A maker of drive components needs a flat gear motor with a square flange and a keyed shaft. It will sell it to builders of guided vehicles, delivery robots and powered wheelchairs. The wheel sits straight on the shaft and nothing else supports it, so the motor carries that corner of the vehicle. Space beside the wheel is short. The vehicle has its own parking brake and its own three-phase motor drive, and its chassis carries heat away.

The maker will build 10,000 a year on its own lines and wants few adjustments at assembly. Its shops and regular suppliers mould plastics and rubber, wind coils, press sheet, cast, forge, extrude, sinter, machine, cut gears, heat-treat, weld, plate, paint and build electronics.

| Need | Target or limit |
|---|---|
| Rated output, 24 V battery | 8.6 N m at 225 r/min |
| Peak torque | 17.2 N m for 10 s |
| Unloaded speed | about 270 r/min |
| Wheel load | 700 N radial, 15 mm in from the shaft's end |
| Life at rated speed and full wheel load | 6,000 h |
| Position signal | at least 350 steps a wheel turn |
| Room behind the mounting face | 95 mm square, 95 mm deep; lead exit up to 60 mm from the axis on one side |
| Mass | 2.6 kg at most |
| Surroundings | -10 to 50 °C, IPX4 |
| Winding temperature at rated output | under 100 °C, on a chassis of 0.6 K/W |
| Chassis | 70 H7 through bore, 15 mm deep, 0.5 mm chamfer; four M6 screws on a 96 mm circle, 14 mm of thread |
| Wheel hub | 25 mm bore, 8 mm key, M8 end screw; shaft end 47 mm from the mounting face |
| Motor drive | three phases; 5 V supply; three Hall inputs; input for a 100 kΩ, B 4250 thermistor |
| Connection | 100 mm leads, sealed 3-pole and 6-pole plugs |

**Design reasoning**

**What the wheel asks**

Rated output is 8.6 N m × 23.6 rad/s, about 200 W. The harder load is the wheel: 700 N acts 32 mm in front of the mounting face, and the shaft's own bearings must take it. The room behind that face is only 95 mm deep, so gears, motor and bearings compete for length.

**One planetary stage**

A plain gear pair needs the motor beside the shaft. With 9 and 93 teeth of module 0.8 the centres lie 40.8 mm apart, and an 80 mm motor would reach 80.8 mm from the shaft's axis. The room allows 47.5 mm.

Two planetary stages would allow stouter suns. Even a narrow second stage adds about 9 mm to an 84.5 mm body, which nearly fills the depth and doubles the gears. I take one stage: sun 9 teeth, planets 37, fixed ring 84, giving 1 + 84/9 = 10.33. Three planets fit evenly, since (9 + 84)/3 is whole. They orbit at 18.8 mm and pass each other by 1.36 mm.

The price is a small sun. Its profile is shifted by 0.54 module, which avoids undercut and suits the centre distance. Sun and planets are case-hardened 16MnCr5, hobbed. Contact stress is estimated at 1,230 to 1,290 MPa at rated load and must be tested.

**A sun that finds its own centre**

Teeth cut on the rotor shaft would be simpler, but wheel load moves the carrier by an estimated 0.08 mm when warm, and one planet would then take most of the torque. The sun is therefore a separate pinion. Its head rocks on a 2.5 mm cross pin deep in the hollow rotor shaft, 35 mm behind the middle of the teeth. The head has 0.05 mm of play over 6.5 mm, so the teeth can move 0.05/6.5 × 35 = 0.27 mm either way. A 0.02 mm crown, cut by the hob, keeps load off the tooth ends as the sun tilts.

**Carrying the wheel**

Two 30 mm bearings with only a 2 mm circlip between them, so 11 mm between centres, would put 700 × 41.5/11 = 2,640 N on the front one. At an 11.2 kN rating it lasts about 5,650 h, which is too short. Instead a 16006 sits at the pilot's root and a 6810 round the carrier, 19.3 mm behind it. The loads become 1,810 N and 1,110 N, and the lives about 17,700 h and, at a 6 kN rating, over 11,000 h. Circlips fix the shaft at the 16006; the 6810 takes no axial location.

Shaft and carrier are one 42CrMo4 forging. Bending at the front bearing, where the shaft is 30 mm outside and 20 mm inside, is 21.4 N m/2,127 mm³ = 10 MPa; a threefold notch effect makes 30 MPa, against an endurance of over 300 MPa. The planet pins are pressed 7 mm into the carrier. At peak each takes 17.2/(3 × 0.0188) = 305 N, 5.65 mm from the carrier face: 81 MPa in a 6 mm pin. The rear plate therefore only keeps the planets on.

**Motor and heat**

At an assumed gear efficiency of 0.9 the motor must give 8.6/10.33/0.9 = 0.93 N m, and 1.85 N m at peak. An outer rotor would bury the winding on the inside; an inner rotor puts the stator against the can, where its heat can leave. The stator has 12 teeth, is 75 mm across and has 36 sheets of 0.5 mm. The 45 mm rotor has 14 poles of buried magnets. Estimates are 1.0 N m at 10 A and 2.0 N m at 20 A.

A hot phase has about 0.067 Ω, so rated torque makes 3 × 9.2² × 0.067 = 17 W in the copper. The gears add 203/0.9 − 203 = 23 W. These 40 W alone lift the flange 40 × 0.6 = 24 K above the air; iron loss comes on top.

The stator is shrunk into the aluminium can with 0.09 mm of interference. At 100 °C the can outgrows the steel by 75 × 11×10⁻⁶ × 80 = 0.066 mm, so retaining compound backs the fit.

**Four case sections on one axis**

The ring teeth need steel. A steel ring pressed into aluminium would lose about 0.05 mm of grip at 80 °C, so the ring is a case section of its own, forged in 42CrMo4 and broached. It is clamped between front housing and motor bracket by four M5 screws, and 76 mm spigots centre the joints.

At 10,000 a year metal moulds suit the aluminium parts. Bracket and can have thin walls and are pressure die cast in A380. The front housing is 12 mm thick round the seal, where pressure casting tends to leave pores, so it is gravity die cast in A356. Pilot, seats and joints are turned.

**Signals, leads and water**

Three Hall latches read a 14-pole ring magnet: 42 steps a rotor turn, 42 × 10.33 = 434 a wheel turn. Their board is screwed to the stator's front insulator, so the stator sets the timing. The thermistor lies between a U and a W coil, one of which carries current in any stall.

Nine leads pass through one rubber grommet. The notch for it is open to the rear, so the harness can be soldered on while the can is open and then slid in. Each lead makes a curve inside as slack. An FKM lip seal closes the shaft, and O-rings close the three housing joints.

**Assembly and service**

Stator, rotor and harness go into the can, then the can into the bracket. Planets are built on to the carrier, which is pressed into the front housing at 80 °C. Shim, circlip and seal follow from the front, then the key from the side. Ring section, grease and motor close the stack. Removing the four M5 screws takes the motor off with its sun; the lip seal can be changed from the front once wheel and key are off.

**Check against the brief**

- Rated and peak torque: to be tested; the motor estimates exceed the need by about 8%.
- Unloaded speed: to be tested; 24 V/0.083 V s gives about 267 r/min at the wheel.
- Wheel load: met by calculation at the shaft; not shown at the output bearings, whose seats in the warm housing let it tilt and must be changed as set out below, then tested.
- Life: not shown; untilted, the output bearings reach 17,700 h and over 11,000 h against 6,000 h. Their life with the tilt must be worked out; gears, seal and the smaller bearings to be tested.
- Position: met, 434 steps against 350.
- Room: met, 85 mm square and 84.5 mm deep against 95 mm each, with the grommet 51.2 mm from the axis against 60 mm.
- Mass: met by calculation; the volumes and densities of the pieces add up to about 2.4 kg against 2.6 kg. The nominal 2.2 kg must be corrected, and the first unit is to be weighed.
- -10 to 50 °C and IPX4: to be tested.
- Winding temperature: to be worked out with iron loss, then tested; the estimate is 95 to 100 °C, with almost no margin. If it runs over, the stack needs thinner sheet or more length.
- Chassis, hub, motor drive and connection: met, with a 70 h7 pilot, M6 threads 15 mm deep, a 25 h7 shaft ending at 47 mm, and the leads and plugs asked for.
- Volume: the processes suit 10,000 a year, but cycle times and cost are still to be worked out.
- Few adjustments: met, assembly has none; the only shim has one thickness, 0.3 mm.

Weak spots that stay open: the smooth closed case cannot hold rated output in free air, so the drive must cut back on the thermistor, which the buyer has yet to confirm. The aluminium bearing seats lose their grip when warm, which lets the carrier tilt an estimated 3.5 mrad. That is 12 minutes of arc, where catalogues allow such bearings 2 to 10, so the seats need steel liners or a closer fit before release. The sun's crown decides how the teeth bear, so the first parts need their tooth lead measured.

design.py (build123d, millimetres) builds the pieces and their assembly, and ends with product, the parts list, where each made piece names the folder of its shop programs. Its other words: bodies: what moves as one, the first standing still; joins: how the copies of a body hold; joints: a tree, each at 0 in the pose drawn; flexible: thin and springy; couples: gears, screws, belts and cables; cables: drawn only; order: each copy with the way it comes from, and how far; show: about six seconds of the product at work; stands: false if it is held, hung or bolted down; mounted: what a wall, door or bench holds; planet: wheels on a carrier; part_of: the larger machine; in_place: wound, tied or threaded where it sits; carries: the load of its use; yearly: how many are made in a year; spec: the ratings, loads, sizes and flows of such a product; drives: what moves each axis; tools: tool points with their payload; tolerances: datums, sizes and fits that matter, by piece. Part 1 of 2:

FILE: design.py
"""Flat brushless gear motor: 85 mm square, 24 V, 10.33:1, 8.6 N m at 225 r/min.

Housings and shafts are built about the motor's axis, z, with z = 0 on the flange pads,
the output shaft toward -z and the leads toward +y.
"""

import math

from build123d import *


# Stations along the axis
SHAFT_TIP = -47
PILOT_FACE = -15
SEAM = 27.5
MOTOR_FACE = 40
BRACKET_END = 54
CAN_END = 77
BOSS_END = 84.5  # rear bearing boss

# Common to the housings
SIDE = 85
CORNER = 10.5
EDGE = 0.5  # chamfers and lead-ins
BOLT_CIRCLE = 96  # four M6 from the front, four M5 from the rear
MOUNT_THREAD, MOUNT_DEPTH, MOUNT_DRILL_DEPTH = 6, 15, 16.6
CASE_THREAD, CASE_SCREW, CASE_CLEAR = 5, 35, 5.5
REGISTER = 76  # spigots of both gear case joints
SPIGOT_PLAY, SEAT_PLAY, GLUE = 0.03, 0.02, 0.1  # play of spigots and of the sliding bearing seats, bond gap
SEAT_GRIP, JOURNAL_GRIP, CUP_GRIP, PIN_GRIP = 0.015, 0.005, 0.01, 0.02  # interference of the press fits: seats M7, journals k5
REBATE, REBATE_DEPTH, REBATE_EDGE = 80, 1.15, 0.2  # O-ring seat round each spigot
CASE_CORD = 1.5
DOWEL, DOWEL_LENGTH, DOWEL_PROUD, DOWEL_SLIP = 3, 10, 4, 3.2
DOWEL_AT = (20, -38.2)
STOCK, DIE_STOCK = 1, 0.5  # for machining, on the gravity casting and on the two pressure die castings
DRAFT_OUT, DRAFT_IN = 1.1, 3.5

# Front housing
PILOT, COLLAR = 70, 72
PAD_WIDTH, PAD_HEIGHT = 14, 0.5
FRONT_BEVEL, FRONT_BEVEL_ANGLE = 1.2, 30
LIP_BORE = 42
FIRST_SEAT_END, SEAT_RELIEF = 8.5, 57
REGISTER_FLOOR = 22.5

# Output bearings, seal and circlips (DIN 471 and 472). The 16006 locates the shaft; the 6810 holds the carrier close to the planets.
JOURNAL, BEARING_OD, BEARING_WIDTH = 30, 55, 9
CARRIER_JOURNAL, CARRIER_BEARING_OD, CARRIER_BEARING_WIDTH = 50, 65, 7
FIRST_BEARING, SECOND_BEARING = -6, 14.3
FIRST_BEARING_END, SECOND_BEARING_END = FIRST_BEARING + BEARING_WIDTH, SECOND_BEARING + CARRIER_BEARING_WIDTH
SEAL_OD, SEAL_WIDTH, SEAL_MOUTH, SEAL_MOUTH_DEPTH = 46, 7, 46.6, 0.8
SEAL_FLOOR = PILOT_FACE + SEAL_WIDTH + 0.3
SHIM, SHIM_OD = 0.3, 36
SHAFT_CLIP, SHAFT_GROOVE, SHAFT_GROOVE_WIDTH = 1.5, 28.6, 1.6
BORE_CLIP, BORE_GROOVE, BORE_GROOVE_WIDTH = 2, 58, 2.15
SHAFT_GROOVE_END = FIRST_BEARING - SHIM

# Output shaft: 25 h7 end with a key to DIN 6885 A
SHAFT = 25
SHAFT_SHOULDER, SHOULDER_FILLET = -16.5, 0.8
SEAL_TRACK, SEAL_NOSE, SEAL_LEAD = 29.9, 27.5, 2.1  # the bearing passes over the track without touching it
KEY_WIDTH, KEY_HEIGHT, KEY_LENGTH, KEY_DEPTH = 8, 7, 25, 4
KEYWAY, KEY_MIDDLE = 7.98, -31.5  # 8 P9
KEY_ANGLE = 160
END_THREAD, END_THREAD_DEPTH, END_DRILL_DEPTH = 8, 19, 22  # depths
END_BORE, END_BORE_DEPTH, END_MOUTH = 8.4, 4, 10.2
ABUTMENT, CARRIER_ABUTMENT, RELIEF, RELIEF_WIDTH = 34, 53, 0.6, 1.1
WEB_FRONT = SECOND_BEARING - EDGE
CARRIER, CARRIER_FRONT, CARRIER_FACE = 62, 22, 25
SHAFT_BORE, SHAFT_BORE_DEPTH = 20, 30  # clears the sun and lightens the shaft
POST, POST_CIRCLE, POST_TOP = 10, 51, 36.3
PLATE_THICK, PLATE_BORE, PLATE_PIN_HOLE = 3, 12, 6.3  # the plate only keeps planets and washers on their pins
PLATE_THREAD, PLATE_SCREW, PLATE_CLEAR, PLATE_SINK = 3, 10, 3.4, 6.72
POST_THREAD_DEPTH, POST_DRILL_DEPTH = 8.5, 10

# Planetary stage, 1 + 84 / 9 = 10.33
MODULE, PRESSURE_ANGLE, BACKLASH, RING_BACKLASH = 0.8, 20, 0.04, 0.08
SUN_TEETH, PLANET_TEETH, RING_TEETH, PLANETS = 9, 37, 84, 3
SUN_SHIFT, SUN_TIP = 0.54, 9.4
PLANET_TIP = MODULE * (PLANET_TEETH + 2)
RING_TIP, RING_ROOT = 65.8, MODULE * (RING_TEETH + 2.5)
ORBIT = MODULE * (RING_TEETH - PLANET_TEETH) / 2
RATIO = 1 + RING_TEETH / SUN_TEETH
PLANET_WIDTH = 10
PLANET_FRONT = (CARRIER_FACE + POST_TOP - PLANET_WIDTH) / 2
RING_FRONT, RING_REAR = 23, 35.7
PIN, PIN_LENGTH, PIN_FRONT = 6, 20, 18
NEEDLE_OD, NEEDLE_WIDTH, NEEDLE_WALL, NEEDLE, NEEDLES = 10, 9, 0.5, 1.5, 12  # HK0609
WASHER, WASHER_OD = 0.5, 14

# The sun floats: its head rocks on a cross pin deep in the hollow rotor shaft, so its teeth centre themselves between the planets
SUN_FRONT, SUN_REAR, SUN_NECK, SUN_CROWN = 25.1, 36.2, 6, 0.02  # the crown keeps the load off the teeth's ends as the sun tilts; hobbed but not drawn
SUN_BORE, SUN_BORE_END, SUN_PLAY, SUN_HEAD_FRONT, SUN_END = 6.5, 71.3, 0.05, 63, 70
CROSS_PIN, CROSS_PIN_LENGTH, CROSS_HOLE, CROSS_PIN_AT = 2.5, 12, 2.6, 66

# Motor bracket
BRACKET_SIDE, BRACKET_CORNER = 85, 16
BAND_SIDE, PARTING = 84.2, 43
MOTOR_SPIGOT, MOTOR_SPIGOT_EDGE, SPIGOT_BORE, DISH_FLOOR = 36, 0.3, 70, 40.5
MOTOR_ROOM, CAN_SEAT = 77.6, 48.2
MOTOR_HUB, MOTOR_LIP = 27, 18
CORNER_POCKET, CORNER_POCKET_FLOOR, BOLT_CORE = 5, 48, 4  # cored holes that keep the corners' walls even
SEAT_HEIGHT, SEAT_LENGTH = 41.7, 43
LEAD_STATION = 47.8
NOTCH_LENGTH, NOTCH_CORNER, NOTCH_DEPTH, NOTCH_FLARE = 31, 2.2, 8, 0.6  # the lead exit is open to the rear

# Motor can
CAN, CAN_WALL, CAN_EDGE = 80, 2, 1.5
CAN_MOUTH, CAN_REGISTER, CAN_SPIGOT = 48.5, 79, 78.9  # the stator swells the spigot by 0.08
CAN_GROOVE, CAN_GROOVE_FRONT, CAN_CORD, CORD_GROOVE_WIDTH = 77.4, 51.6, 1, 1.5
CAN_CUT_OUT = 50.3  # clears the leads
EAR, EAR_THICK, EAR_AT = 7, 2.5, (25, 35.7)
CAN_THREAD, CAN_SCREW, CAN_CLEAR = 3, 8, 3.4
REAR_BOSS, REAR_SEAT_MOUTH = 27.4, 73.5
STATOR_GRIP, STATOR_LEAD_IN, CAN_RELIEF_WIDTH = 0.09, 75.2, 0.9  # a bonded shrink fit
CREEP_GROOVE, CREEP_GROOVES_AT = 23.6, (46.3, 77)  # their O-rings keep the two sliding outer rings from creeping round

# Stator: twelve teeth
STATOR_OD, STATOR_BORE, SLOTS = 75, 46, 12
SHEET, SHEETS = 0.5, 36
STACK, STACK_FRONT = SHEET * SHEETS, 53
STACK_REAR = STACK_FRONT + STACK
TOOTH, SHOE, SHOE_BACK, SLOT_FLOOR = 6, 9.2, 24.3, 33.5
LINER, LINER_PLAY, LINER_LENGTH = 0.25, 0.02, STACK + 1
END_PLATE, END_PLATE_BORE, FRONT_INSULATOR_OD, REAR_INSULATOR_OD = 0.9, 46.2, 74.8, 72.6
CHEEK, CHEEK_HEIGHT, INNER_CHEEK, OUTER_CHEEK = 1, 3.3, 23.7, 33.9
PEG, PEG_LENGTH, PEG_HOLE, PEG_RADIUS, PEG_ANGLES = 1.6, 1.5, 1.7, 35.3, (30, 150, 240)  # uneven, so that the insulators fit one way
CLOCK_ANGLE, CLOCK_TAB = 105, 2
GATE_ANGLE, GATE_FLAT = 120, 0.6  # two flats keep the front insulator's gate marks off the can
WIRE, WIRE_OD, LAYERS = 1.18, 1.25, (7, 6)  # the second layer nests in the first, which leaves the needle a lane of 2.5
TURNS, COIL_BUILD = sum(LAYERS), WIRE_OD * (1 + math.sqrt(3) / 2)
TERMINAL_THICK, TERMINAL_LEG, TERMINAL_HEAD, TERMINAL_FORK = 1, 3.6, 5, 2
TERMINAL_SEAT, TERMINAL_LENGTH, BARB, BARB_BITE = 2.6, 7, 0.3, 0.2
TERMINAL_RADIUS, TERMINAL_ANGLES, SOCKET_WALL = 35.6, (155, 143, 131, 330), 1  # U, V, W and the star point
THERMISTOR_ANGLE, THERMISTOR_SPAN, THERMISTOR_LENGTH = 45, (27.5, 31), 6  # between a U and a W coil: a stall heats one of them at least

# Rotor: fourteen poles, each two magnets in a V-shaped pocket that leaves bridges of about one sheet's thickness
ROTOR_OD, ROTOR_BORE, POLES = 45, 14, 14
MAGNET_WIDTH, MAGNET_THICK, MAGNET_AT, MAGNET_ANGLE, POCKET_PLAY = 8, 2, (17.6, 2.42), 16, 0.1
ROTOR_HOLE, ROTOR_HOLE_CIRCLE = 3, 21
SENSOR_RING_OD, SENSOR_RING_ID, SENSOR_RING_HEIGHT, SENSOR_RING_WEB = 43, 33, 3.5, 1.2
FRONT_JOURNAL, FRONT_BEARING, FRONT_BEARING_WIDTH = 10, 44, 6  # 6900
REAR_JOURNAL, REAR_BEARING, REAR_BEARING_WIDTH = 8, 74.3, 7  # 608
MOTOR_BEARING_OD = 22
ROTOR_NOSE, FRONT_ABUTMENT, REAR_ABUTMENT, ROTOR_RELIEF, ROTOR_RELIEF_WIDTH = FRONT_BEARING - EDGE, 12, 11, 0.4, 0.9
ROTOR_COLLAR, ROTOR_COLLAR_LENGTH, KNURL_GRIP, KNURL_LEAD = 16, 1.5, 0.09, 1.8
WAVE_HEIGHT, WAVE_PRESS, CENTRE_DEPTH = 1.2, 0.2, 1.5
REAR_SEAT_FLOOR = REAR_BEARING + REAR_BEARING_WIDTH + WAVE_HEIGHT

# Sensor board: a quarter ring on two posts of the front insulator
BOARD_FRONT, BOARD_THICK = 45.6, 1.6
BOARD_INNER, BOARD_OUTER, BOARD_MARGIN = 15, 38.1, 2.7
BOARD_THREAD, BOARD_SCREW, BOARD_CLEAR, BOARD_POST, BOARD_PILOT = 2, 6, 2.2, 3.9, 1.55
BOARD_SCREW_RADIUS, BOARD_SCREW_ANGLES = 35.4, (0, 90)
# Each latch stands 60 electrical degrees past the axis of its phase, so that it switches where a line EMF crosses zero.
HALL_RADIUS, HALL_ANGLE, HALL_STEP = 19, 45, 240 / POLES  # U, then W and V clockwise
THERMISTOR_PADS = [(25, 23.1), (25, 21.1)]

# Lead exit
RETAINER_LENGTH, RETAINER_WIDTH, RETAINER_THICK, RETAINER_EAR = 41.6, 11.2, 2.6, 1.7
RETAINER_THREAD, RETAINER_SCREW, RETAINER_SCREW_AT = 1.6, 5, (18.8, 4.1)
GROMMET_LENGTH, GROMMET_WIDTH, GROMMET_CORNER, GROMMET_SHOULDER, GROMMET_TOP = 33, 7, 2.7, 6.3, 9.5
GROMMET_FLANGE, GROMMET_BRIM, GROMMET_SQUEEZE = 1.2, 1.1, 0.2
PLUG_GRIP, LEAD_GRIP = 0.4, 0.85  # the grommet's oversize a side in the notch, and its holes as a share of the leads
POWER_LEAD, POWER_PITCH, POWER_MIDDLE = 2.7, 4.2, -8.8
SIGNAL_LEAD, SIGNAL_PITCH, SIGNAL_MIDDLE = 1.2, 1.7, 7.1
POWER_AT = [POWER_MIDDLE + POWER_PITCH * k for k in (1, 0, -1)]
SIGNAL_AT = [SIGNAL_MIDDLE + SIGNAL_PITCH * (k - 2.5) for k in range(6)]
PAD_COLUMN, PAD_ROWS = 16.3, [21.4 + SIGNAL_PITCH * k for k in range(6)]  # where the signal leads are soldered in
LEAD_LENGTH = 100
PLUG_LENGTH, PLUG_CAVITY = 20, 6

TAP_DRILL = {1.6: 1.25, 3: 2.5, 5: 4.2, 6: 5.1, 8: 6.8}
RETAINER_TAPPED = (4, 4.7)  # depths of thread and drill
ON_FLOOR = (Align.CENTER, Align.CENTER, Align.MIN)


def tan(degrees):
    return math.tan(math.radians(degrees))


def polar(radius, degrees):
    return radius * math.cos(math.radians(degrees)), radius * math.sin(math.radians(degrees))


def mirrored(x, y):
    return [(x, y), (-x, y), (-x, -y), (x, -y)]


BOLTS = [polar(BOLT_CIRCLE / 2, 45 + 90 * k) for k in range(4)]
PINS = [polar(ORBIT, 360 * k / PLANETS) for k in range(PLANETS)]
POSTS = [polar(POST_CIRCLE / 2, 360 * (k + 0.5) / PLANETS) for k in range(PLANETS)]
PEGS = [polar(PEG_RADIUS, angle) for angle in PEG_ANGLES]
BOARD_SCREWS = [polar(BOARD_SCREW_RADIUS, angle) for angle in BOARD_SCREW_ANGLES]
CORNER_POCKETS = mirrored(*EAR_AT) + mirrored(*reversed(EAR_AT))
TERMINAL_FOOT = STACK_FRONT - END_PLATE


def level(z, facing=1):
    """The plane across the axis at z, facing the rear (1) or the front (-1)."""
    return Plane((0, 0, z), x_dir=(1, 0, 0), z_dir=(0, 0, facing))


def on_face(points, z, facing=1):
    return [Location(Plane((x, y, z), x_dir=(1, 0, 0), z_dir=(0, 0, facing))) for x, y in points]


def section(*points):
    """Half section through the axis from (diameter, z) corners; a third number rounds that corner."""
    with BuildSketch(Plane.XZ) as half:
        with BuildLine():
            Polyline(*[(p[0] / 2, p[1]) for p in points], close=True)
        make_face()
        for d, z, radius in (p for p in points if len(p) == 3):
            fillet(half.vertices().sort_by_distance((d / 2, z, 0))[0], radius)
    return half.sketch


def relieved(d, shoulder, relief, width):
    """The corners of a journal's grinding relief, up to its shoulder; a negative width lies behind the shoulder."""
    return [(d, shoulder - width), (d - relief, shoulder - width), (d - relief, shoulder)]


def square(side, corner):
    with BuildSketch() as outline:
        RectangleRounded(side, side, corner)
    return outline.sketch


def obround(length, width):
    with BuildSketch() as outline:
        SlotOverall(length, width)
    return outline.sketch


def polygon(corners):
    with BuildSketch() as outline:
        Polygon(*corners, align=None)
    return outline.sketch


def drafted(outline, start, end, draft):
    """The outline, true at z = start, narrowing by the draft angle toward z = end."""
    with BuildPart() as prism:
        extrude(outline, abs(end - start), taper=draft)
        if end < start:
            mirror(about=Plane.XY, mode=Mode.REPLACE)
    return prism.part.moved(Pos(0, 0, start))


def drilled(d, depth, mouth=0.3):
    """A blind hole below z = 0 with its chamfer and drill point."""
    with BuildPart() as hole:
        revolve(section((0, 0), (d + 2 * mouth, 0), (d, -mouth), (d, -depth), (0, -depth - d / 2 * tan(20))), Axis.Z)
    return hole.part


def tapped(d, depth, drill_depth):
    """A blind coarse thread below z = 0, over its core hole."""
    core = TAP_DRILL[d]
    with BuildPart() as hole:
        revolve(section((0, 0), (d, 0), (d, -depth), (core, -depth), (core, -drill_depth), (0, -drill_depth - core / 2 * tan(20))), Axis.Z)
    return hole.part


def centre_hole():
    with BuildPart() as hole:
        Cone(CENTRE_DEPTH * tan(30), 0, CENTRE_DEPTH, align=ON_FLOOR)
    return hole.part


def flank(teeth, radius, shift=0.0, thinning=BACKLASH):
    """Half the angle that an involute tooth spans at this radius, in degrees."""
    alpha, pitch = math.radians(PRESSURE_ANGLE), MODULE * teeth / 2
    at = math.acos(min(pitch * math.cos(alpha) / radius, 1))
    thickness = MODULE * (math.pi / 2 + 2 * shift * math.tan(alpha)) - thinning
    return math.degrees(thickness / 2 / pitch + math.tan(alpha) - alpha - math.tan(at) + at)


def toothed(teeth, root, tip, plane, shift=0.0, thinning=BACKLASH):
    """A gear's outline with a tooth on +x; root and tip are diameters."""
    start = max(root / 2, MODULE * teeth / 2 * math.cos(math.radians(PRESSURE_ANGLE)))
    radii = [start + (tip / 2 - start) * share for share in (0, 0.15, 0.4, 0.7, 1)]
    halves = [flank(teeth, r, shift, thinning) for r in radii]
    step, edges = 360 / teeth, []
    for middle in (step * k for k in range(teeth)):
        up = [polar(r, middle - half) for r, half in zip(radii, halves)]
        down = [polar(r, middle + half) for r, half in zip(radii, halves)][::-1]
        edges += [Edge.make_spline([Vector(p) for p in up]), Edge.make_three_point_arc(up[-1], polar(tip / 2, middle), down[0]), Edge.make_spline([Vector(p) for p in down])]
        edges.append(Edge.make_three_point_arc(down[-1], polar(root / 2, middle + step / 2), polar(start, middle + step - halves[0])))
    return plane * Face(Wire(edges))


# ---------------------------------------------------------------- gear case


def front_housing_casting():
    parting, back, nose = SEAM - EDGE, SEAM + STOCK, PILOT_FACE - STOCK
    lean, taper = 2 * (parting - FRONT_BEVEL) * tan(DRAFT_OUT), 2 * tan(DRAFT_IN)
    with BuildPart() as skim:  # the flange stands back from its four pads
        with BuildSketch(level(PAD_HEIGHT, -1)):
            Rectangle(2 * SIDE, 2 * SIDE)
        extrude(amount=2)
        with PolarLocations(BOLT_CIRCLE / 2 + PAD_WIDTH / 2, 4, 45):
            add(drafted(obround(2 * PAD_WIDTH, PAD_WIDTH), PAD_HEIGHT, PAD_HEIGHT - 2, 10), mode=Mode.SUBTRACT)
    with BuildPart() as casting:
        add(drafted(square(SIDE, CORNER), parting, FRONT_BEVEL, DRAFT_OUT))
        add(drafted(square(SIDE - lean, CORNER - lean / 2), FRONT_BEVEL, -STOCK, FRONT_BEVEL_ANGLE))
        add(drafted(square(SIDE, CORNER), parting, back, 45))
        add(skim.part, mode=Mode.SUBTRACT)
        revolve(section((0, PAD_HEIGHT), (COLLAR + 2 * STOCK, PAD_HEIGHT), (PILOT + 2 * STOCK, nose, 1.5), (0, nose)), Axis.Z)
        # cored for the seal, both bearings and the register
        seal_floor, first_floor, second_floor, floor = SEAL_FLOOR - STOCK, FIRST_BEARING + STOCK, WEB_FRONT + STOCK, REGISTER_FLOOR + STOCK
        seal, lip, first, second, room = (d - 2 * STOCK for d in (SEAL_OD, LIP_BORE, BEARING_OD, CARRIER_BEARING_OD, REGISTER))
        revolve(section(
            (0, nose), (seal, nose), (seal - SEAL_WIDTH * taper, seal_floor, 1.2), (lip - 0.5, seal_floor), (lip, first_floor),
            (first - (second_floor - first_floor) * taper, first_floor, 3), (first, second_floor), (second - (floor - second_floor) * taper, second_floor, 2),
            (second, floor), (room - (back - floor) * taper, floor, 2), (room, back), (0, back)), Axis.Z, mode=Mode.SUBTRACT)
    return casting.part


def front_housing_bores():
    """From the joint face inward: O-ring seat, register, the two bearing seats and the lip between bearing and seal"""
    first, second, rebate_floor = BEARING_OD - SEAT_GRIP, CARRIER_BEARING_OD - SEAT_GRIP, SEAM - REBATE_DEPTH
    return [(REBATE, SEAM), (REBATE, rebate_floor), (REGISTER + 2 * REBATE_EDGE, rebate_floor), (REGISTER, rebate_floor - REBATE_EDGE), (REGISTER, REGISTER_FLOOR),
            (second + 2 * EDGE, REGISTER_FLOOR), (second, REGISTER_FLOOR - 2 * EDGE), (second, WEB_FRONT), (SEAT_RELIEF, WEB_FRONT),
            (SEAT_RELIEF, FIRST_SEAT_END + 2), (first, FIRST_SEAT_END), (first, FIRST_BEARING), (LIP_BORE, FIRST_BEARING), (LIP_BORE, SEAL_FLOOR)]


def make_front_housing():
    with BuildPart() as housing:
        add(front_housing_casting())
        # pads, collar and pilot (70 h7)
        revolve(section(
            (0, PILOT_FACE), (PILOT - 2 * EDGE, PILOT_FACE), (PILOT, PILOT_FACE + EDGE), (PILOT, 0, 0.4), (2 * SIDE, 0),
            (2 * SIDE, SHAFT_TIP), (0, SHAFT_TIP)), Axis.Z, mode=Mode.SUBTRACT)
        add(make_ring(COLLAR, COLLAR + 4 * STOCK, PAD_HEIGHT), mode=Mode.SUBTRACT)
        # joint face, bores, seal seat and circlip groove
        revolve(section(
            (0, MOTOR_FACE), (2 * SIDE, MOTOR_FACE), (2 * SIDE, SEAM), *front_housing_bores(), (SEAL_OD, SEAL_FLOOR),
            (SEAL_OD, PILOT_FACE + SEAL_MOUTH_DEPTH), (SEAL_MOUTH, PILOT_FACE), (0, PILOT_FACE)), Axis.Z, mode=Mode.SUBTRACT)
        with Locations((0, 0, FIRST_BEARING_END)):
            Cylinder(BORE_GROOVE / 2, BORE_GROOVE_WIDTH, align=ON_FLOOR, mode=Mode.SUBTRACT)
        with Locations(*on_face(BOLTS, 0, -1)):
            add(drilled(MOUNT_THREAD, MOUNT_DEPTH - 1, 0.4), mode=Mode.SUBTRACT)
            add(tapped(MOUNT_THREAD, MOUNT_DEPTH, MOUNT_DRILL_DEPTH), mode=Mode.SUBTRACT)
        with Locations(*on_face(BOLTS, SEAM)):
            add(drilled(CASE_THREAD, SEAM - MOUNT_DEPTH), mode=Mode.SUBTRACT)
        with Locations(*on_face([DOWEL_AT], SEAM)):
            add(drilled(DOWEL_SLIP, DOWEL_PROUD + 1), mode=Mode.SUBTRACT)
    return housing.part


def ring_gear_bores():
    """From the rear face inward: O-ring seat and register for the motor"""
    rebate_floor = MOTOR_FACE - REBATE_DEPTH
    return [(REBATE, rebate_floor), (REGISTER + 2 * REBATE_EDGE, rebate_floor), (REGISTER, rebate_floor - REBATE_EDGE), (REGISTER, RING_REAR)]


def make_ring_gear_section():
    spigot = REGISTER - SPIGOT_PLAY
    with BuildPart() as ring:
        with BuildSketch(level(SEAM)):
            RectangleRounded(SIDE, SIDE, CORNER)
        extrude(amount=MOTOR_FACE - SEAM)
        chamfer(ring.edges().group_by(Axis.Z)[0], EDGE)
        revolve(section((0, RING_FRONT), (spigot - 2 * EDGE, RING_FRONT), (spigot, RING_FRONT + EDGE), (spigot, SEAM), (0, SEAM)), Axis.Z)
        revolve(section((0, MOTOR_FACE), (REBATE, MOTOR_FACE), *ring_gear_bores(), (0, RING_REAR)), Axis.Z, mode=Mode.SUBTRACT)
        extrude(toothed(RING_TEETH, RING_TIP, RING_ROOT, level(RING_FRONT), thinning=-RING_BACKLASH), RING_REAR - RING_FRONT, mode=Mode.SUBTRACT)
        with BuildSketch(level(SEAM)):
            with Locations(*BOLTS):
                Circle(CASE_CLEAR / 2)
            with Locations(DOWEL_AT):
                Circle((DOWEL - PIN_GRIP) / 2)
        extrude(amount=MOTOR_FACE - SEAM, mode=Mode.SUBTRACT)
    return ring.part


# ---------------------------------------------------------------- output and planets


def make_output_shaft():
    groove_start, first, second = SHAFT_GROOVE_END - SHAFT_GROOVE_WIDTH, JOURNAL + JOURNAL_GRIP, CARRIER_JOURNAL + JOURNAL_GRIP
    with BuildPart() as shaft:
        revolve(section(
            (0, SHAFT_TIP), (SHAFT - 2 * EDGE, SHAFT_TIP), (SHAFT, SHAFT_TIP + EDGE), (SHAFT, SHAFT_SHOULDER, SHOULDER_FILLET),
            (SEAL_NOSE, SHAFT_SHOULDER), (SEAL_TRACK, SHAFT_SHOULDER + SEAL_LEAD), (SEAL_TRACK, groove_start), (SHAFT_GROOVE, groove_start),
            (SHAFT_GROOVE, SHAFT_GROOVE_END), (first, SHAFT_GROOVE_END), *relieved(first, FIRST_BEARING_END, RELIEF, RELIEF_WIDTH),
            (ABUTMENT, FIRST_BEARING_END), (ABUTMENT, WEB_FRONT, 2), (second - 2 * EDGE, WEB_FRONT), (second, SECOND_BEARING),
            *relieved(second, SECOND_BEARING_END, RELIEF, RELIEF_WIDTH), (CARRIER_ABUTMENT, SECOND_BEARING_END), (CARRIER_ABUTMENT, CARRIER_FRONT, 0.4),
            (CARRIER, CARRIER_FRONT), (CARRIER, CARRIER_FACE), (SHAFT_BORE, CARRIER_FACE),
            (SHAFT_BORE, CARRIER_FACE - SHAFT_BORE_DEPTH), (0, CARRIER_FACE - SHAFT_BORE_DEPTH)), Axis.Z)
        with BuildSketch(level(CARRIER_FACE)):  # posts between the planets
            with Locations(*POSTS):
                Circle(POST / 2)
        extrude(amount=POST_TOP - CARRIER_FACE)
        with Locations(*on_face(POSTS, POST_TOP)):
            add(tapped(PLATE_THREAD, POST_THREAD_DEPTH, POST_DRILL_DEPTH), mode=Mode.SUBTRACT)
        with Locations(*on_face(PINS, CARRIER_FACE)):
            add(drilled(PIN - PIN_GRIP, CARRIER_FACE - PIN_FRONT + 0.8), mode=Mode.SUBTRACT)
        with BuildSketch(Plane((SHAFT / 2 - KEY_DEPTH, 0, KEY_MIDDLE), x_dir=(0, 0, 1), z_dir=(1, 0, 0))):
            SlotOverall(KEY_LENGTH, KEYWAY)
        extrude(amount=KEY_DEPTH, mode=Mode.SUBTRACT)
        with Locations(level(SHAFT_TIP, -1)):
            add(tapped(END_THREAD, END_THREAD_DEPTH, END_DRILL_DEPTH), mode=Mode.SUBTRACT)
            add(drilled(END_BORE, END_BORE_DEPTH, (END_MOUTH - END_BORE) / 2), mode=Mode.SUBTRACT)
    return shaft.part


def make_carrier_plate():
    with BuildPart() as plate:
        with BuildSketch():
            Circle(CARRIER / 2)
            Circle(PLATE_BORE / 2, mode=Mode.SUBTRACT)
            with Locations(*PINS):
                Circle(PLATE_PIN_HOLE / 2, mode=Mode.SUBTRACT)
        extrude(amount=PLATE_THICK)
        with Locations(*on_face(POSTS, PLATE_THICK)):
            CounterSinkHole(PLATE_CLEAR / 2, PLATE_SINK / 2, counter_sink_angle=90)
    return plate.part


def make_planet():
    bore = NEEDLE_OD - CUP_GRIP  # about 10 M6, which leaves the needles 0.005 to 0.04 of play on an m6 pin
    with BuildPart() as planet:
        extrude(toothed(PLANET_TEETH, MODULE * (PLANET_TEETH - 2.5), PLANET_TIP, Plane.XY), PLANET_WIDTH)
        revolve(section((0, 0), (bore + 0.6, 0), (bore, 0.3), (bore, PLANET_WIDTH - 0.3), (bore + 0.6, PLANET_WIDTH), (0, PLANET_WIDTH)), Axis.Z, mode=Mode.SUBTRACT)
    return planet.part


def make_sun_pinion():
    head = SUN_BORE - SUN_PLAY
    with BuildPart() as sun:
        extrude(toothed(SUN_TEETH, MODULE * (SUN_TEETH - 2.5 + 2 * SUN_SHIFT), SUN_TIP, level(SUN_FRONT), SUN_SHIFT), SUN_REAR - SUN_FRONT)
        revolve(section((SUN_TIP - 2 * EDGE, SUN_FRONT), (SUN_TIP + 2 * EDGE, SUN_FRONT), (SUN_TIP + 2 * EDGE, SUN_FRONT + 2 * EDGE)), Axis.Z, mode=Mode.SUBTRACT)
        revolve(section(
            (0, SUN_REAR), (SUN_NECK, SUN_REAR), (SUN_NECK, SUN_HEAD_FRONT - 1), (head, SUN_HEAD_FRONT), (head, SUN_END - EDGE),
            (head - 2 * EDGE, SUN_END), (0, SUN_END)), Axis.Z)
        with Locations((0, 0, CROSS_PIN_AT)):
            Cylinder(CROSS_HOLE / 2, SUN_TIP, rotation=(0, 90, 0), mode=Mode.SUBTRACT)
        with Locations(level(SUN_FRONT), level(SUN_END, -1)):
            add(centre_hole(), mode=Mode.SUBTRACT)
    return sun.part


# ---------------------------------------------------------------- motor housing


def motor_bracket_casting():
    face, nose, back = MOTOR_FACE - DIE_STOCK, MOTOR_SPIGOT - DIE_STOCK, BRACKET_END + DIE_STOCK
    hub_top, seat_floor, taper = FRONT_BEARING + FRONT_BEARING_WIDTH + DIE_STOCK, FRONT_BEARING + DIE_STOCK, 2 * tan(DRAFT_IN)
    seat, lip = MOTOR_BEARING_OD - 1.5 * DIE_STOCK, MOTOR_LIP - 1.5 * DIE_STOCK
    with BuildPart() as casting:
        add(drafted(square(BRACKET_SIDE, BRACKET_CORNER), PARTING, back, 1.5))
        add(drafted(square(BAND_SIDE, BRACKET_CORNER - (BRACKET_SIDE - BAND_SIDE) / 2), PARTING, face, 3))
        revolve(section((0, face), (REGISTER + 3 * DIE_STOCK, face), (REGISTER + 2 * DIE_STOCK, nose), (0, nose)), Axis.Z)
        # dish that clears the carrier
        revolve(section((0, nose), (SPIGOT_BORE + 0.8, nose), (SPIGOT_BORE, DISH_FLOOR, 1.5), (0, DISH_FLOOR)), Axis.Z, mode=Mode.SUBTRACT)
        # room for the leads and the board, round the bearing hub
        revolve(section(
            (0, back), (MOTOR_ROOM + (back - CAN_SEAT) * taper, back), (MOTOR_ROOM - (CAN_SEAT - PARTING) * taper, PARTING, 1.5),
            (MOTOR_HUB + (hub_top - PARTING) * taper, PARTING, 1.5), (MOTOR_HUB, hub_top), (seat, hub_top),
            (seat - FRONT_BEARING_WIDTH * taper, seat_floor, 0.8), (lip, seat_floor), (lip - 0.7, DISH_FLOOR), (0, DISH_FLOOR)), Axis.Z, mode=Mode.SUBTRACT)
        with Locations(*on_face(BOLTS, 0)):
            add(bolt_core(), mode=Mode.SUBTRACT)
        with Locations(*on_face(CORNER_POCKETS, 0)):
            add(corner_core(), mode=Mode.SUBTRACT)
    return casting.part


def bolt_core():
    """Two tapered pins that meet on the parting"""
    face, back = MOTOR_FACE - DIE_STOCK, BRACKET_END + DIE_STOCK
    with BuildPart() as core:
        revolve(section((0, face), (BOLT_CORE + 0.7, face), (BOLT_CORE, PARTING), (BOLT_CORE + 1.1, back), (0, back)), Axis.Z)
    return core.part


def corner_core():
    face = MOTOR_FACE - DIE_STOCK
    with BuildPart() as core:
        revolve(section((0, face), (CORNER_POCKET, face), (CORNER_POCKET - 1, CORNER_POCKET_FLOOR, 0.8), (0, CORNER_POCKET_FLOOR)), Axis.Z)
    return core.part


def notch_corners(growth=0.0):
    """The lead exit's notch as it lies in the retainer's seat, with the leads on y = 0 and its flared mouth toward -y"""
    x, front, mouth = NOTCH_LENGTH / 2 + growth, NOTCH_CORNER + growth, LEAD_STATION - BRACKET_END
    side = [(x + NOTCH_FLARE, mouth), (x, mouth + 1.5 * NOTCH_FLARE), (x, front)]
    return side + [(-x, y) for x, y in reversed(side)]


def make_motor_bracket():
    spigot, bore, hub_end = REGISTER - SPIGOT_PLAY, MOTOR_BEARING_OD + SEAT_PLAY, FRONT_BEARING + FRONT_BEARING_WIDTH
    seat = Plane((0, SEAT_HEIGHT, LEAD_STATION), x_dir=(1, 0, 0), z_dir=(0, 1, 0))
    with BuildPart() as bracket:
        add(motor_bracket_casting())
        # spigot and joint face
        revolve(section(
            (0, MOTOR_SPIGOT), (spigot - 2 * MOTOR_SPIGOT_EDGE, MOTOR_SPIGOT), (spigot, MOTOR_SPIGOT + MOTOR_SPIGOT_EDGE),
            (spigot, MOTOR_FACE), (2 * SIDE, MOTOR_FACE), (2 * SIDE, SEAM), (0, SEAM)), Axis.Z, mode=Mode.SUBTRACT)
        # bearing seat with its O-ring groove, can seat and rear face
        revolve(section(
            (0, MOTOR_SPIGOT), (MOTOR_LIP, MOTOR_SPIGOT), (MOTOR_LIP, FRONT_BEARING), (bore, FRONT_BEARING), (bore, hub_end - 2 * EDGE),
            (bore + 2 * EDGE, hub_end), (MOTOR_HUB + 2, hub_end), (MOTOR_HUB + 2, CAN_SEAT), (CAN_REGISTER, CAN_SEAT), (CAN_REGISTER, BRACKET_END - EDGE),
            (CAN_REGISTER + EDGE, BRACKET_END), (2 * SIDE, BRACKET_END), (2 * SIDE, CAN_END), (0, CAN_END)), Axis.Z, mode=Mode.SUBTRACT)
        with Locations((0, 0, CREEP_GROOVES_AT[0])):
            Cylinder(CREEP_GROOVE / 2, CORD_GROOVE_WIDTH, align=ON_FLOOR, mode=Mode.SUBTRACT)
        with BuildSketch(level(MOTOR_FACE)):  # the can's threads run through from four of the pockets
            with Locations(*BOLTS):
                Circle(CASE_CLEAR / 2)
            with Locations(*mirrored(*EAR_AT)):
                Circle(CAN_THREAD / 2)
        extrude(amount=BRACKET_END - MOTOR_FACE, mode=Mode.SUBTRACT)
        with Locations(*on_face([DOWEL_AT], MOTOR_FACE, -1)):
            add(drilled(DOWEL_SLIP, DOWEL_PROUD + 0.5), mode=Mode.SUBTRACT)
        # lead exit: seat, notch and the retainer's threads
        with BuildSketch(seat):
            Rectangle(SEAT_LENGTH, 2 * RETAINER_WIDTH)
        extrude(amount=2, mode=Mode.SUBTRACT)
        with BuildSketch(seat) as notch:
            Polygon(*notch_corners(), align=None)
            fillet(notch.vertices().group_by(Axis.Y)[-1], NOTCH_CORNER)
        extrude(amount=-NOTCH_DEPTH, mode=Mode.SUBTRACT)
        with Locations(seat):
            with Locations(*mirrored(*RETAINER_SCREW_AT)):
                add(tapped(RETAINER_THREAD, *RETAINER_TAPPED), mode=Mode.SUBTRACT)
    return bracket.part


def can_cut_out():
    """Where the spigot makes way for the leads"""
    with BuildSketch() as outline:
        with Locations((0, CAN / 2)):
            Rectangle(NOTCH_LENGTH + 1, CAN / 4)
    return drafted(outline.sketch, CAN_MOUTH - DIE_STOCK, CAN_CUT_OUT, 10)


def motor_can_casting():
    face, mouth, floor = BRACKET_END - DIE_STOCK, CAN_MOUTH - DIE_STOCK, CAN_END - CAN_WALL
    bore, seat, seat_floor, taper = STATOR_LEAD_IN - 0.6, MOTOR_BEARING_OD - 1.2 * DIE_STOCK, REAR_SEAT_FLOOR - DIE_STOCK, 2 * tan(DRAFT_IN)
    rim = CAN - 2 * (CAN_END - face) * tan(DRAFT_OUT)
    with BuildPart() as casting:
        revolve(section(
            (bore, mouth), (CAN - 0.5, mouth), (CAN, face), (rim, CAN_END - CAN_EDGE), (rim - 2 * CAN_EDGE, CAN_END),
            (REAR_BOSS + 1.4, CAN_END, 2), (REAR_BOSS, BOSS_END, 2), (0, BOSS_END), (0, seat_floor), (seat - (seat_floor - REAR_SEAT_MOUTH) * taper, seat_floor, 1),
            (seat, REAR_SEAT_MOUTH), (REAR_BOSS - 1, REAR_SEAT_MOUTH), (REAR_BOSS, floor, 0.8), (bore - 2 * (floor - mouth) * tan(1.5), floor, 1.5)), Axis.Z)
        add(can_cut_out(), mode=Mode.SUBTRACT)
        with BuildSketch(level(face)):  # four ears, which also lead the stator's heat into the bracket
            for x, y in mirrored(*EAR_AT):
                with Locations(Location((x, y, 0), math.degrees(math.atan2(y, x)))):
                    Circle(EAR / 2)
                    Polygon((1.9, -2.9), (1.9, 2.9), (-5.5, 7), (-5.5, -7), align=None)
        extrude(amount=EAR_THICK + DIE_STOCK, taper=3.5)
        with PolarLocations(35.8, 1, CLOCK_ANGLE):  # two lugs clock the stator by its insulator
            with GridLocations(0, CLOCK_TAB + 2.2, 1, 2):
                add(drafted(obround(4.4, 2.2), floor, floor - 2, 8))
    return casting.part


def make_motor_can():
    seat, bore, relief = STATOR_OD - STATOR_GRIP, MOTOR_BEARING_OD + SEAT_PLAY, STACK_REAR - CAN_RELIEF_WIDTH
    with BuildPart() as can:
        add(motor_can_casting())
        # spigot with its O-ring groove
        revolve(section(
            (0, CAN_MOUTH), (CAN_SPIGOT - 0.6, CAN_MOUTH), (CAN_SPIGOT, CAN_MOUTH + 0.3), (CAN_SPIGOT, BRACKET_END), (2 * SIDE, BRACKET_END),
            (2 * SIDE, MOTOR_FACE), (0, MOTOR_FACE)), Axis.Z, mode=Mode.SUBTRACT)
        with Locations((0, 0, CAN_GROOVE_FRONT)):
            add(make_ring(CAN_GROOVE, CAN, CORD_GROOVE_WIDTH), mode=Mode.SUBTRACT)
        # stator seat behind its lead-in, and bearing seat with its O-ring groove
        revolve(section(
            (0, CAN_MOUTH), (STATOR_LEAD_IN + 0.6, CAN_MOUTH), (STATOR_LEAD_IN, CAN_MOUTH + EDGE), (STATOR_LEAD_IN, STACK_FRONT - EDGE), (seat, STACK_FRONT),
            (seat, relief), (STATOR_LEAD_IN, relief), (STATOR_LEAD_IN, STACK_REAR), (bore + 0.6, STACK_REAR), (bore + 0.6, REAR_SEAT_MOUTH),
            (bore, REAR_SEAT_MOUTH + 0.3), (bore, REAR_SEAT_FLOOR), (0, REAR_SEAT_FLOOR)), Axis.Z, mode=Mode.SUBTRACT)
        with Locations((0, 0, CREEP_GROOVES_AT[1])):
            Cylinder(CREEP_GROOVE / 2, CORD_GROOVE_WIDTH, align=ON_FLOOR, mode=Mode.SUBTRACT)
        with Locations(*on_face(mirrored(*EAR_AT), BRACKET_END)):
            Cylinder(CAN_CLEAR / 2, EAR_THICK, align=ON_FLOOR, mode=Mode.SUBTRACT)
    return can.part


# ---------------------------------------------------------------- stator


def slot_corners(inset=0.0):
    """The slot between the first two teeth, drawn in by inset, and its opening to the bore."""
    half, side = 180 / SLOTS, TOOTH / 2 + inset
    root = (SLOT_FLOOR - inset) / math.cos(math.radians(half)) - side * tan(half)
    first = [(STATOR_BORE / 2 - 2, SHOE / 2), (SHOE_BACK + inset, SHOE / 2), (SHOE_BACK + inset, side), (root, side)]
    second = [Vector(u, -v).rotate(Axis.Z, 2 * half) for u, v in reversed(first)]
    return first + [(p.X, p.Y) for p in second]


def make_stator_lamination():
    with BuildPart() as lamination:
        with BuildSketch():
            Circle(STATOR_OD / 2)
            Circle(STATOR_BORE / 2, mode=Mode.SUBTRACT)
            with PolarLocations(0, SLOTS):
                Polygon(*slot_corners(), align=None, mode=Mode.SUBTRACT)
            with Locations(*PEGS):
                Circle(PEG_HOLE / 2, mode=Mode.SUBTRACT)
        extrude(amount=SHEET)
    return lamination.part


def liner_outline(inset, radius):
    corners = slot_corners(inset)
    with BuildSketch() as outline:
        Polygon(*corners, align=None)
        fillet([outline.vertices().sort_by_distance((*corner, 0))[0] for corner in corners[2:-2]], radius)
    return outline.sketch


def make_slot_liner():
    """Folded film that lines the slot between the first two teeth."""
    with BuildPart() as liner:
        with BuildSketch():
            add(liner_outline(LINER_PLAY, 2 * LINER))
            add(liner_outline(LINER_PLAY + LINER, LINER), mode=Mode.SUBTRACT)
        extrude(amount=LINER_LENGTH)
    return liner.part


def insulator(outside, pegs):
    """End plate on z = 0, with its pegs below and the coils' cheeks above."""
    with BuildPart() as cap:
        with BuildSketch():
            Circle(outside / 2)
            Circle(END_PLATE_BORE / 2, mode=Mode.SUBTRACT)
            with PolarLocations(0, SLOTS):
                Polygon(*slot_corners(-0.1), align=None, mode=Mode.SUBTRACT)
        extrude(amount=END_PLATE)
        with BuildSketch(level(END_PLATE)):
            with PolarLocations(INNER_CHEEK, SLOTS):
                Rectangle(CHEEK, SHOE - 0.4)
            with PolarLocations(OUTER_CHEEK, SLOTS):
                Rectangle(CHEEK, TOOTH - 0.4)
        extrude(amount=CHEEK_HEIGHT - END_PLATE, taper=1)
        with Locations(*on_face(pegs, 0, -1)):
            Cone(PEG / 2, PEG / 2 - 0.1, PEG_LENGTH, align=ON_FLOOR)
    return cap.part


def make_front_insulator():
    """It goes in turned about y, so its x is the motor's -x."""
    sockets = [Location(polar(TERMINAL_RADIUS, 180 - angle), 180 - angle) for angle in TERMINAL_ANGLES]
    posts, post_height = [(-x, y) for x, y in BOARD_SCREWS], TERMINAL_FOOT - BOARD_FRONT - BOARD_THICK
    with BuildPart() as front:
        add(insulator(FRONT_INSULATOR_OD, [(-x, y) for x, y in PEGS]))
        with PolarLocations(FRONT_INSULATOR_OD / 2, 2, GATE_ANGLE):
            Box(2 * GATE_FLAT, STATOR_BORE, END_PLATE, align=ON_FLOOR, mode=Mode.SUBTRACT)
        with BuildSketch(level(END_PLATE)):
            with Locations(*sockets):
                Rectangle(TERMINAL_THICK + 2 * SOCKET_WALL, TERMINAL_LEG + 2 * SOCKET_WALL)
        extrude(amount=TERMINAL_SEAT)
        with BuildSketch(level(END_PLATE)):
            with Locations(*sockets):
                Rectangle(TERMINAL_THICK - 0.02, TERMINAL_LEG - BARB_BITE)
        extrude(amount=TERMINAL_SEAT, mode=Mode.SUBTRACT)
        with Locations(*on_face(posts, END_PLATE)):
            Cone(BOARD_POST / 2, BOARD_POST / 2 - 0.05, post_height, align=ON_FLOOR)
            Cone(BOARD_PILOT / 2 - 0.05, BOARD_PILOT / 2, post_height, align=ON_FLOOR, mode=Mode.SUBTRACT)
    return front.part


def make_rear_insulator():
    with BuildPart() as rear:
        add(insulator(REAR_INSULATOR_OD, PEGS))
        with BuildSketch(level(END_PLATE)):
            with PolarLocations(REAR_INSULATOR_OD / 2 - 0.6, 1, CLOCK_ANGLE):
                Rectangle(CLOCK_TAB, CLOCK_TAB, align=(Align.MAX, Align.CENTER))
        extrude(amount=CHEEK_HEIGHT - END_PLATE, taper=1)
    return rear.part


def make_coil():
    """Two nested layers round the tooth on +x, with the varnish that fills them."""
    lined, bend, radius = LINER + LINER_PLAY, 0.3, WIRE_OD / 2
    width, length = TOOTH + 2 * lined, STACK + 2 * END_PLATE
    turns = [[(SHOE_BACK + lined + radius * (2 * k + layer + 1), width / 2 + radius + layer * (COIL_BUILD - WIRE_OD)) for k in range(count)]
             for layer, count in enumerate(LAYERS)]
    (first, last), (start, end) = ((layer[0], layer[-1]) for layer in turns)
    with BuildSketch() as bundle:
        with Locations(*turns[0], *turns[1]):
            Circle(radius - 0.01)
        Polygon((first[0] - 0.2, width / 2), (last[0] + 0.2, width / 2), (last[0] + 0.2, last[1]), (end[0] + 0.2, end[1] + 0.2),
                (start[0] - 0.2, start[1] + 0.2), (first[0] - 0.2, first[1]), align=None)
    with BuildPart() as coil:
        extrude(bundle.sketch, length / 2 - bend, both=True)
        revolve(coil.faces().sort_by(Axis.Z)[-1], Axis((0, width / 2 - bend, length / 2 - bend), (1, 0, 0)), 90)
        extrude(coil.faces().filter_by(Plane.XZ).sort_by(Axis.Y)[0], width / 2 - bend)
        mirror(about=Plane.XY)
        mirror(about=Plane.XZ)
    return coil.part

def terminal_corners():
    leg, head, fork = TERMINAL_LEG / 2, TERMINAL_HEAD / 2, TERMINAL_FORK / 2
    barb = [(leg - BARB, 0), (leg, 1), (leg, 1.5), (leg - BARB, 1.5), (leg - BARB, TERMINAL_SEAT)]
    side = [*barb, (head, TERMINAL_SEAT), (head, TERMINAL_LENGTH), (fork, TERMINAL_LENGTH), (fork, TERMINAL_SEAT + 0.9)]
    return side + [(-x, y) for x, y in side][::-1]


def make_terminal():
    with BuildPart() as terminal:
        with BuildSketch():
            Polygon(*terminal_corners(), align=None)
        extrude(amount=TERMINAL_THICK)
    return terminal.part


# ---------------------------------------------------------------- rotor


def magnet_places():
    u, v = MAGNET_AT
    return [Rot(0, 0, 360 * k / POLES) * Location((u, side * v, 0), side * MAGNET_ANGLE) for k in range(POLES) for side in (1, -1)]


def pocket_corners():
    """The V that holds both magnets of the pole on +x."""
    reach, across = MAGNET_WIDTH / 2 + POCKET_PLAY, (MAGNET_THICK + POCKET_PLAY) / 2
    arm = [(magnet_places()[0] * Pos(u, v)).position for u, v in ((-reach, -across), (reach, -across), (reach, across), (-reach, across))]
    return [(p.X, p.Y) for p in arm] + [(p.X, -p.Y) for p in reversed(arm)]


def make_rotor_lamination():
    with BuildSketch() as pocket:
        Polygon(*pocket_corners(), align=None)
        fillet(pocket.vertices(), SHEET / 2)
    with BuildPart() as lamination:
        with BuildSketch():
            Circle(ROTOR_OD / 2)
            Circle(ROTOR_BORE / 2, mode=Mode.SUBTRACT)
            with PolarLocations(ROTOR_HOLE_CIRCLE / 2, POLES // 2):
                Circle(ROTOR_HOLE / 2, mode=Mode.SUBTRACT)
            with PolarLocations(0, POLES):
                add(pocket.sketch, mode=Mode.SUBTRACT)
        extrude(amount=SHEET)
    return lamination.part


def make_magnet():
    with BuildPart() as magnet:
        Box(MAGNET_WIDTH, MAGNET_THICK, STACK, align=ON_FLOOR)
        chamfer(magnet.edges().filter_by(Axis.Z), 0.2)
    return magnet.part


def make_sensor_magnet():
    with BuildPart() as ring:
        bore = ROTOR_BORE + KNURL_GRIP + 2 * GLUE
        revolve(section((bore, 0), (SENSOR_RING_OD, 0), (SENSOR_RING_OD, -SENSOR_RING_HEIGHT), (SENSOR_RING_ID, -SENSOR_RING_HEIGHT),
                        (SENSOR_RING_ID, -SENSOR_RING_WEB), (bore, -SENSOR_RING_WEB)), Axis.Z)
        with PolarLocations(ROTOR_HOLE_CIRCLE / 2, POLES // 2):
            Cylinder(ROTOR_HOLE / 2 - 0.1, 2 * SHEET, align=ON_FLOOR)
    return ring.part


def make_rotor_shaft():
    shoulder, collar_end, end = FRONT_BEARING + FRONT_BEARING_WIDTH, STACK_REAR + ROTOR_COLLAR_LENGTH, REAR_BEARING + REAR_BEARING_WIDTH
    knurl, front, rear, lead = ROTOR_BORE + KNURL_GRIP, FRONT_JOURNAL + JOURNAL_GRIP, REAR_JOURNAL + JOURNAL_GRIP, STACK_FRONT - KNURL_LEAD
    with BuildPart() as shaft:
        revolve(section(
            (0, ROTOR_NOSE), (front - 0.6, ROTOR_NOSE), (front, FRONT_BEARING), *relieved(front, shoulder, ROTOR_RELIEF, ROTOR_RELIEF_WIDTH),
            (FRONT_ABUTMENT, shoulder), (FRONT_ABUTMENT, lead), (knurl - 1, lead), (knurl, STACK_FRONT), (knurl, STACK_REAR), (ROTOR_COLLAR, STACK_REAR),
            (ROTOR_COLLAR, collar_end), (REAR_ABUTMENT, collar_end, 0.4), (REAR_ABUTMENT, REAR_BEARING),
            *reversed(relieved(rear, REAR_BEARING, ROTOR_RELIEF, -ROTOR_RELIEF_WIDTH)), (rear, end - EDGE), (rear - 2 * EDGE, end), (0, end)), Axis.Z)
        with Locations(level(ROTOR_NOSE, -1)):
            add(drilled(SUN_BORE, SUN_BORE_END - ROTOR_NOSE), mode=Mode.SUBTRACT)
        with Locations((0, 0, CROSS_PIN_AT)):  # the laminations cover both ends of the pin
            Cylinder((CROSS_PIN - PIN_GRIP) / 2, ROTOR_COLLAR, rotation=(0, 90, 0), mode=Mode.SUBTRACT)
        with Locations(level(end, -1)):
            add(centre_hole(), mode=Mode.SUBTRACT)
    return shaft.part


# ---------------------------------------------------------------- board and lead exit


def board_outline():
    with BuildSketch() as outline:
        Circle(BOARD_OUTER)
        Circle(BOARD_INNER, mode=Mode.SUBTRACT)
        with Locations((-BOARD_MARGIN, -BOARD_MARGIN)):
            Rectangle(SIDE, SIDE, align=Align.MIN, mode=Mode.INTERSECT)
        fillet(outline.vertices(), 0.7)
    return outline.sketch


def make_sensor_board():
    with BuildPart() as board:
        extrude(board_outline(), BOARD_THICK)
        with Locations(*BOARD_SCREWS):
            Hole(BOARD_CLEAR / 2)
    return board.part


def grommet_outline(growth=0.0):
    with BuildSketch() as outline:
        RectangleRounded(GROMMET_LENGTH + 2 * growth, GROMMET_WIDTH + 2 * growth, GROMMET_CORNER + growth)
    return outline.sketch


def make_grommet():
    """As moulded: the seat is z = 0 and the leads run along z. It grips the leads, and its plug fills the notch down to the can's spigot and O-ring."""
    with BuildPart() as grommet:
        with BuildSketch() as plug:
            Polygon(*notch_corners(PLUG_GRIP), align=None)
            fillet(plug.vertices().group_by(Axis.Y)[-1], NOTCH_CORNER + PLUG_GRIP)
        extrude(amount=-NOTCH_DEPTH)
        with Locations((0, 0, -SEAT_HEIGHT)):
            Cylinder(CAN_REGISTER / 2 - GROMMET_SQUEEZE, GROMMET_LENGTH, rotation=(90, 0, 0), mode=Mode.SUBTRACT)
        with BuildSketch():
            SlotOverall(GROMMET_LENGTH + 2 * GROMMET_BRIM, GROMMET_WIDTH + 2 * GROMMET_BRIM)
        extrude(amount=GROMMET_FLANGE)
        extrude(grommet_outline(), GROMMET_SHOULDER)
        fillet(grommet.edges().group_by(Axis.Z)[-1], 0.4)
        for middle, length, taper in ((SIGNAL_MIDDLE + 0.6, 16, 26), (POWER_MIDDLE + 0.4, 15.2, 17)):
            with BuildSketch(level(GROMMET_SHOULDER)):
                with Locations((middle, 0)):
                    SlotOverall(length, GROMMET_WIDTH - 0.9)
            extrude(amount=GROMMET_TOP - GROMMET_SHOULDER, taper=taper)
        with Locations(*[(x, 0) for x in POWER_AT]):
            Hole(LEAD_GRIP * POWER_LEAD / 2)
        with Locations(*[(x, 0) for x in SIGNAL_AT]):
            Hole(LEAD_GRIP * SIGNAL_LEAD / 2)
    return grommet.part


def make_grommet_retainer():
    x, y = RETAINER_SCREW_AT
    with BuildPart() as retainer:
        with BuildSketch():
            RectangleRounded(RETAINER_LENGTH, RETAINER_WIDTH, 1)
        extrude(amount=RETAINER_THICK, taper=1)
        with BuildSketch(level(RETAINER_EAR)):  # the screw heads lie in the corners
            with Locations(*mirrored(x + 2, y + 2)):
                RectangleRounded(7.6, 7.6, 1.8)
        extrude(amount=RETAINER_THICK, mode=Mode.SUBTRACT)
        with BuildSketch(level(RETAINER_THICK)):  # rim round the window
            add(grommet_outline(1))
        extrude(amount=0.4, taper=10)
        with BuildSketch():
            add(grommet_outline(0.1))
            with GridLocations(RETAINER_LENGTH, 0, 2, 1):
                Circle(1.2)
            with Locations(*mirrored(x, y)):
                Circle(RETAINER_THREAD / 2 + 0.1)
        extrude(amount=2 * RETAINER_THICK, mode=Mode.SUBTRACT)
        with BuildSketch():  # room for the grommet's flange
            SlotOverall(GROMMET_LENGTH + 2 * GROMMET_BRIM + 0.4, GROMMET_WIDTH + 2 * GROMMET_BRIM + 0.4)
        extrude(amount=GROMMET_FLANGE - GROMMET_SQUEEZE, taper=2, mode=Mode.SUBTRACT)
    return retainer.part


# ---------------------------------------------------------------- bought parts


def make_plug(places, lead):  # sealed crimp housing with latch and key, wire side on z = 0
    middle = sum(places) / len(places)
    width, depth = max(places) - min(places) + lead + 3.6, lead + 4.5
    with BuildPart() as plug:
        with BuildSketch():
            RectangleRounded(width, depth, 1.8)
        extrude(amount=PLUG_LENGTH * 0.55)
        with BuildSketch():
            RectangleRounded(width - 1.4, depth - 1.4, 1.4)
            with Locations((-width / 4, depth / 2 - 0.7)):
                Rectangle(1.2, 1.4)
        extrude(amount=PLUG_LENGTH)
        with BuildSketch(Plane.YZ):
            Polygon(*[(-depth / 2 - y, z) for y, z in ((0, 9), (0, 6.5), (1, 6.5), (1, 1), (2.2, 1), (2.2, 17), (1, 17), (0.3, 14.5), (1, 14.5), (1, 9))], align=None)
        extrude(amount=2, both=True)
        with Locations(*[(x - middle, 0) for x in places]):
            Cylinder(lead / 2, PLUG_CAVITY, align=ON_FLOOR, mode=Mode.SUBTRACT)
        with Locations(*[(x - middle, 0, PLUG_LENGTH) for x in places]):
            Box(0.8 * lead, 0.8 * lead, 2 * PLUG_CAVITY, mode=Mode.SUBTRACT)
    return plug.part


def make_thermistor():
    """The bead in the epoxy that beds it between two coils, in a slot on +x"""
    half, crest = math.radians(180 / SLOTS), TOOTH / 2 + LINER + LINER_PLAY + COIL_BUILD - 0.04
    side = [(radius, (radius * math.sin(half) - crest) / math.cos(half)) for radius in THERMISTOR_SPAN]
    with BuildPart() as bead:
        extrude(polygon([(x, -y) for x, y in side] + side[::-1]), THERMISTOR_LENGTH)
        fillet(bead.edges(), 0.3)
    return bead.part


def make_lip_seal():
    """Type AS: the air side is z = 0; sealing lip with garter spring, and a dust lip."""
    d, od, w = SEAL_TRACK, SEAL_OD, SEAL_WIDTH
    with BuildPart() as seal:
        revolve(section(
            (od - 0.6, 0), (od, 0.4), (od, w - 0.7), (od - 1, w), (od - 3.8, w), (od - 4.4, w - 0.4), (od - 4.4, 2), (d + 4.2, 2), (d + 3.6, 3), (d + 5, 4.2),
            (d + 5, 6), (d + 3.2, 6.6), (d, 5), (d + 2.6, 2.4), (d, 1.3), (d, 0.8), (d + 2.4, 1.1), (d + 3.6, 0), (od - 9, 0), (od - 9, 0.25),
            (od - 5.4, 0.25), (od - 5.4, 0)), Axis.Z)
        with PolarLocations(od / 2 - 3.6, 5, 69):  # the mould's five locating pockets
            Box(1.8, 2.6, 1.6, mode=Mode.SUBTRACT)
    return seal.part


def make_key():
    with BuildPart() as key:
        with BuildSketch():
            SlotOverall(KEY_LENGTH, KEY_WIDTH)
        extrude(amount=KEY_HEIGHT)
        chamfer(key.edges().filter_by(Plane.XY), 0.3)
    return key.part


def make_ring(bore, outside, width, edge=0.0):
    with BuildPart() as ring:
        with BuildSketch():
            Circle(outside / 2)
            Circle(bore / 2, mode=Mode.SUBTRACT)
        extrude(amount=width)
        if edge:
            chamfer(ring.edges().filter_by(GeomType.CIRCLE), edge)
    return ring.part


def make_inner_ring(bore, outside, width):
    """Deep groove ball bearing: the inner ring with its raceway."""
    with BuildPart() as ring:
        add(make_ring(bore, bore + 0.32 * (outside - bore), width, 0.3))
        with Locations((0, 0, width / 2)):
            Torus((bore + outside) / 4, 0.14 * (outside - bore) + 0.03, mode=Mode.SUBTRACT)
    return ring.part


def make_outer_ring(bore, outside, width, balls):
    """Deep groove ball bearing: the outer ring with its balls, cage and both seals."""
    land, ball = 0.32 * (outside - bore), 0.14 * (outside - bore)
    with BuildPart() as ring:
        add(make_ring(outside - land, outside, width, 0.3))
        with Locations((0, 0, 0.4), (0, 0, width - 0.8)):
            add(make_ring(bore + land + 0.2, outside - land + 0.4, 0.4))
        with Locations((0, 0, width / 2 - 0.3)):
            add(make_ring((bore + outside) / 2 - 0.7 * ball, (bore + outside) / 2 + 0.7 * ball, 0.6))
        with Locations((0, 0, width / 2)):
            with PolarLocations((bore + outside) / 4, balls):
                Sphere(ball)
    return ring.part


def make_needle_cup():
    with BuildPart() as cup:
        Cylinder(NEEDLE_OD / 2, NEEDLE_WIDTH)
        fillet(cup.edges().filter_by(GeomType.CIRCLE), 0.8 * NEEDLE_WALL)
        Cylinder(NEEDLE_OD / 2 - NEEDLE_WALL, NEEDLE_WIDTH - 2 * NEEDLE_WALL, mode=Mode.SUBTRACT)
        Cylinder(PIN / 2 + 0.2 * NEEDLE, NEEDLE_WIDTH, mode=Mode.SUBTRACT)
    return Pos(0, 0, NEEDLE_WIDTH / 2) * cup.part


def make_needles():
    middle, room = (PIN + NEEDLE) / 2, NEEDLE_WIDTH - 2 * NEEDLE_WALL
    with BuildPart() as needles:
        Cylinder(middle + 0.25 * NEEDLE, room - 0.2)  # the cage
        Cylinder(middle - 0.2 * NEEDLE, room, mode=Mode.SUBTRACT)
        with PolarLocations(middle, NEEDLES):
            Cylinder(NEEDLE / 2 - 0.01, room - 0.4 * NEEDLE - 0.6)
    return Pos(0, 0, NEEDLE_WIDTH / 2) * needles.part


def make_dowel(d, length):
    with BuildPart() as pin:
        revolve(section((0, 0), (0.9 * d, 0), (d, 0.2 * d), (d, length, 0.08 * d), (0, length)), Axis.Z)
    return pin.part


def make_shaft_circlip():
    inner, lug, back, gap = SHAFT_GROOVE / 2, 5, 3.5, 4.2
    with BuildPart() as clip:
        with BuildSketch():
            with Locations((0, 0.2 * back)):
                Circle(inner + 0.8 * back)
            Rectangle(gap + 8, inner + lug, align=(Align.CENTER, Align.MAX))
            Circle(inner + lug, mode=Mode.INTERSECT)
            Circle(inner, mode=Mode.SUBTRACT)
            Rectangle(gap, 2 * inner, align=(Align.CENTER, Align.MAX), mode=Mode.SUBTRACT)
            with Locations((-gap / 2 - 2, -inner - 2.5), (gap / 2 + 2, -inner - 2.5)):
                Circle(1, mode=Mode.SUBTRACT)
        extrude(amount=SHAFT_CLIP)
    return clip.part
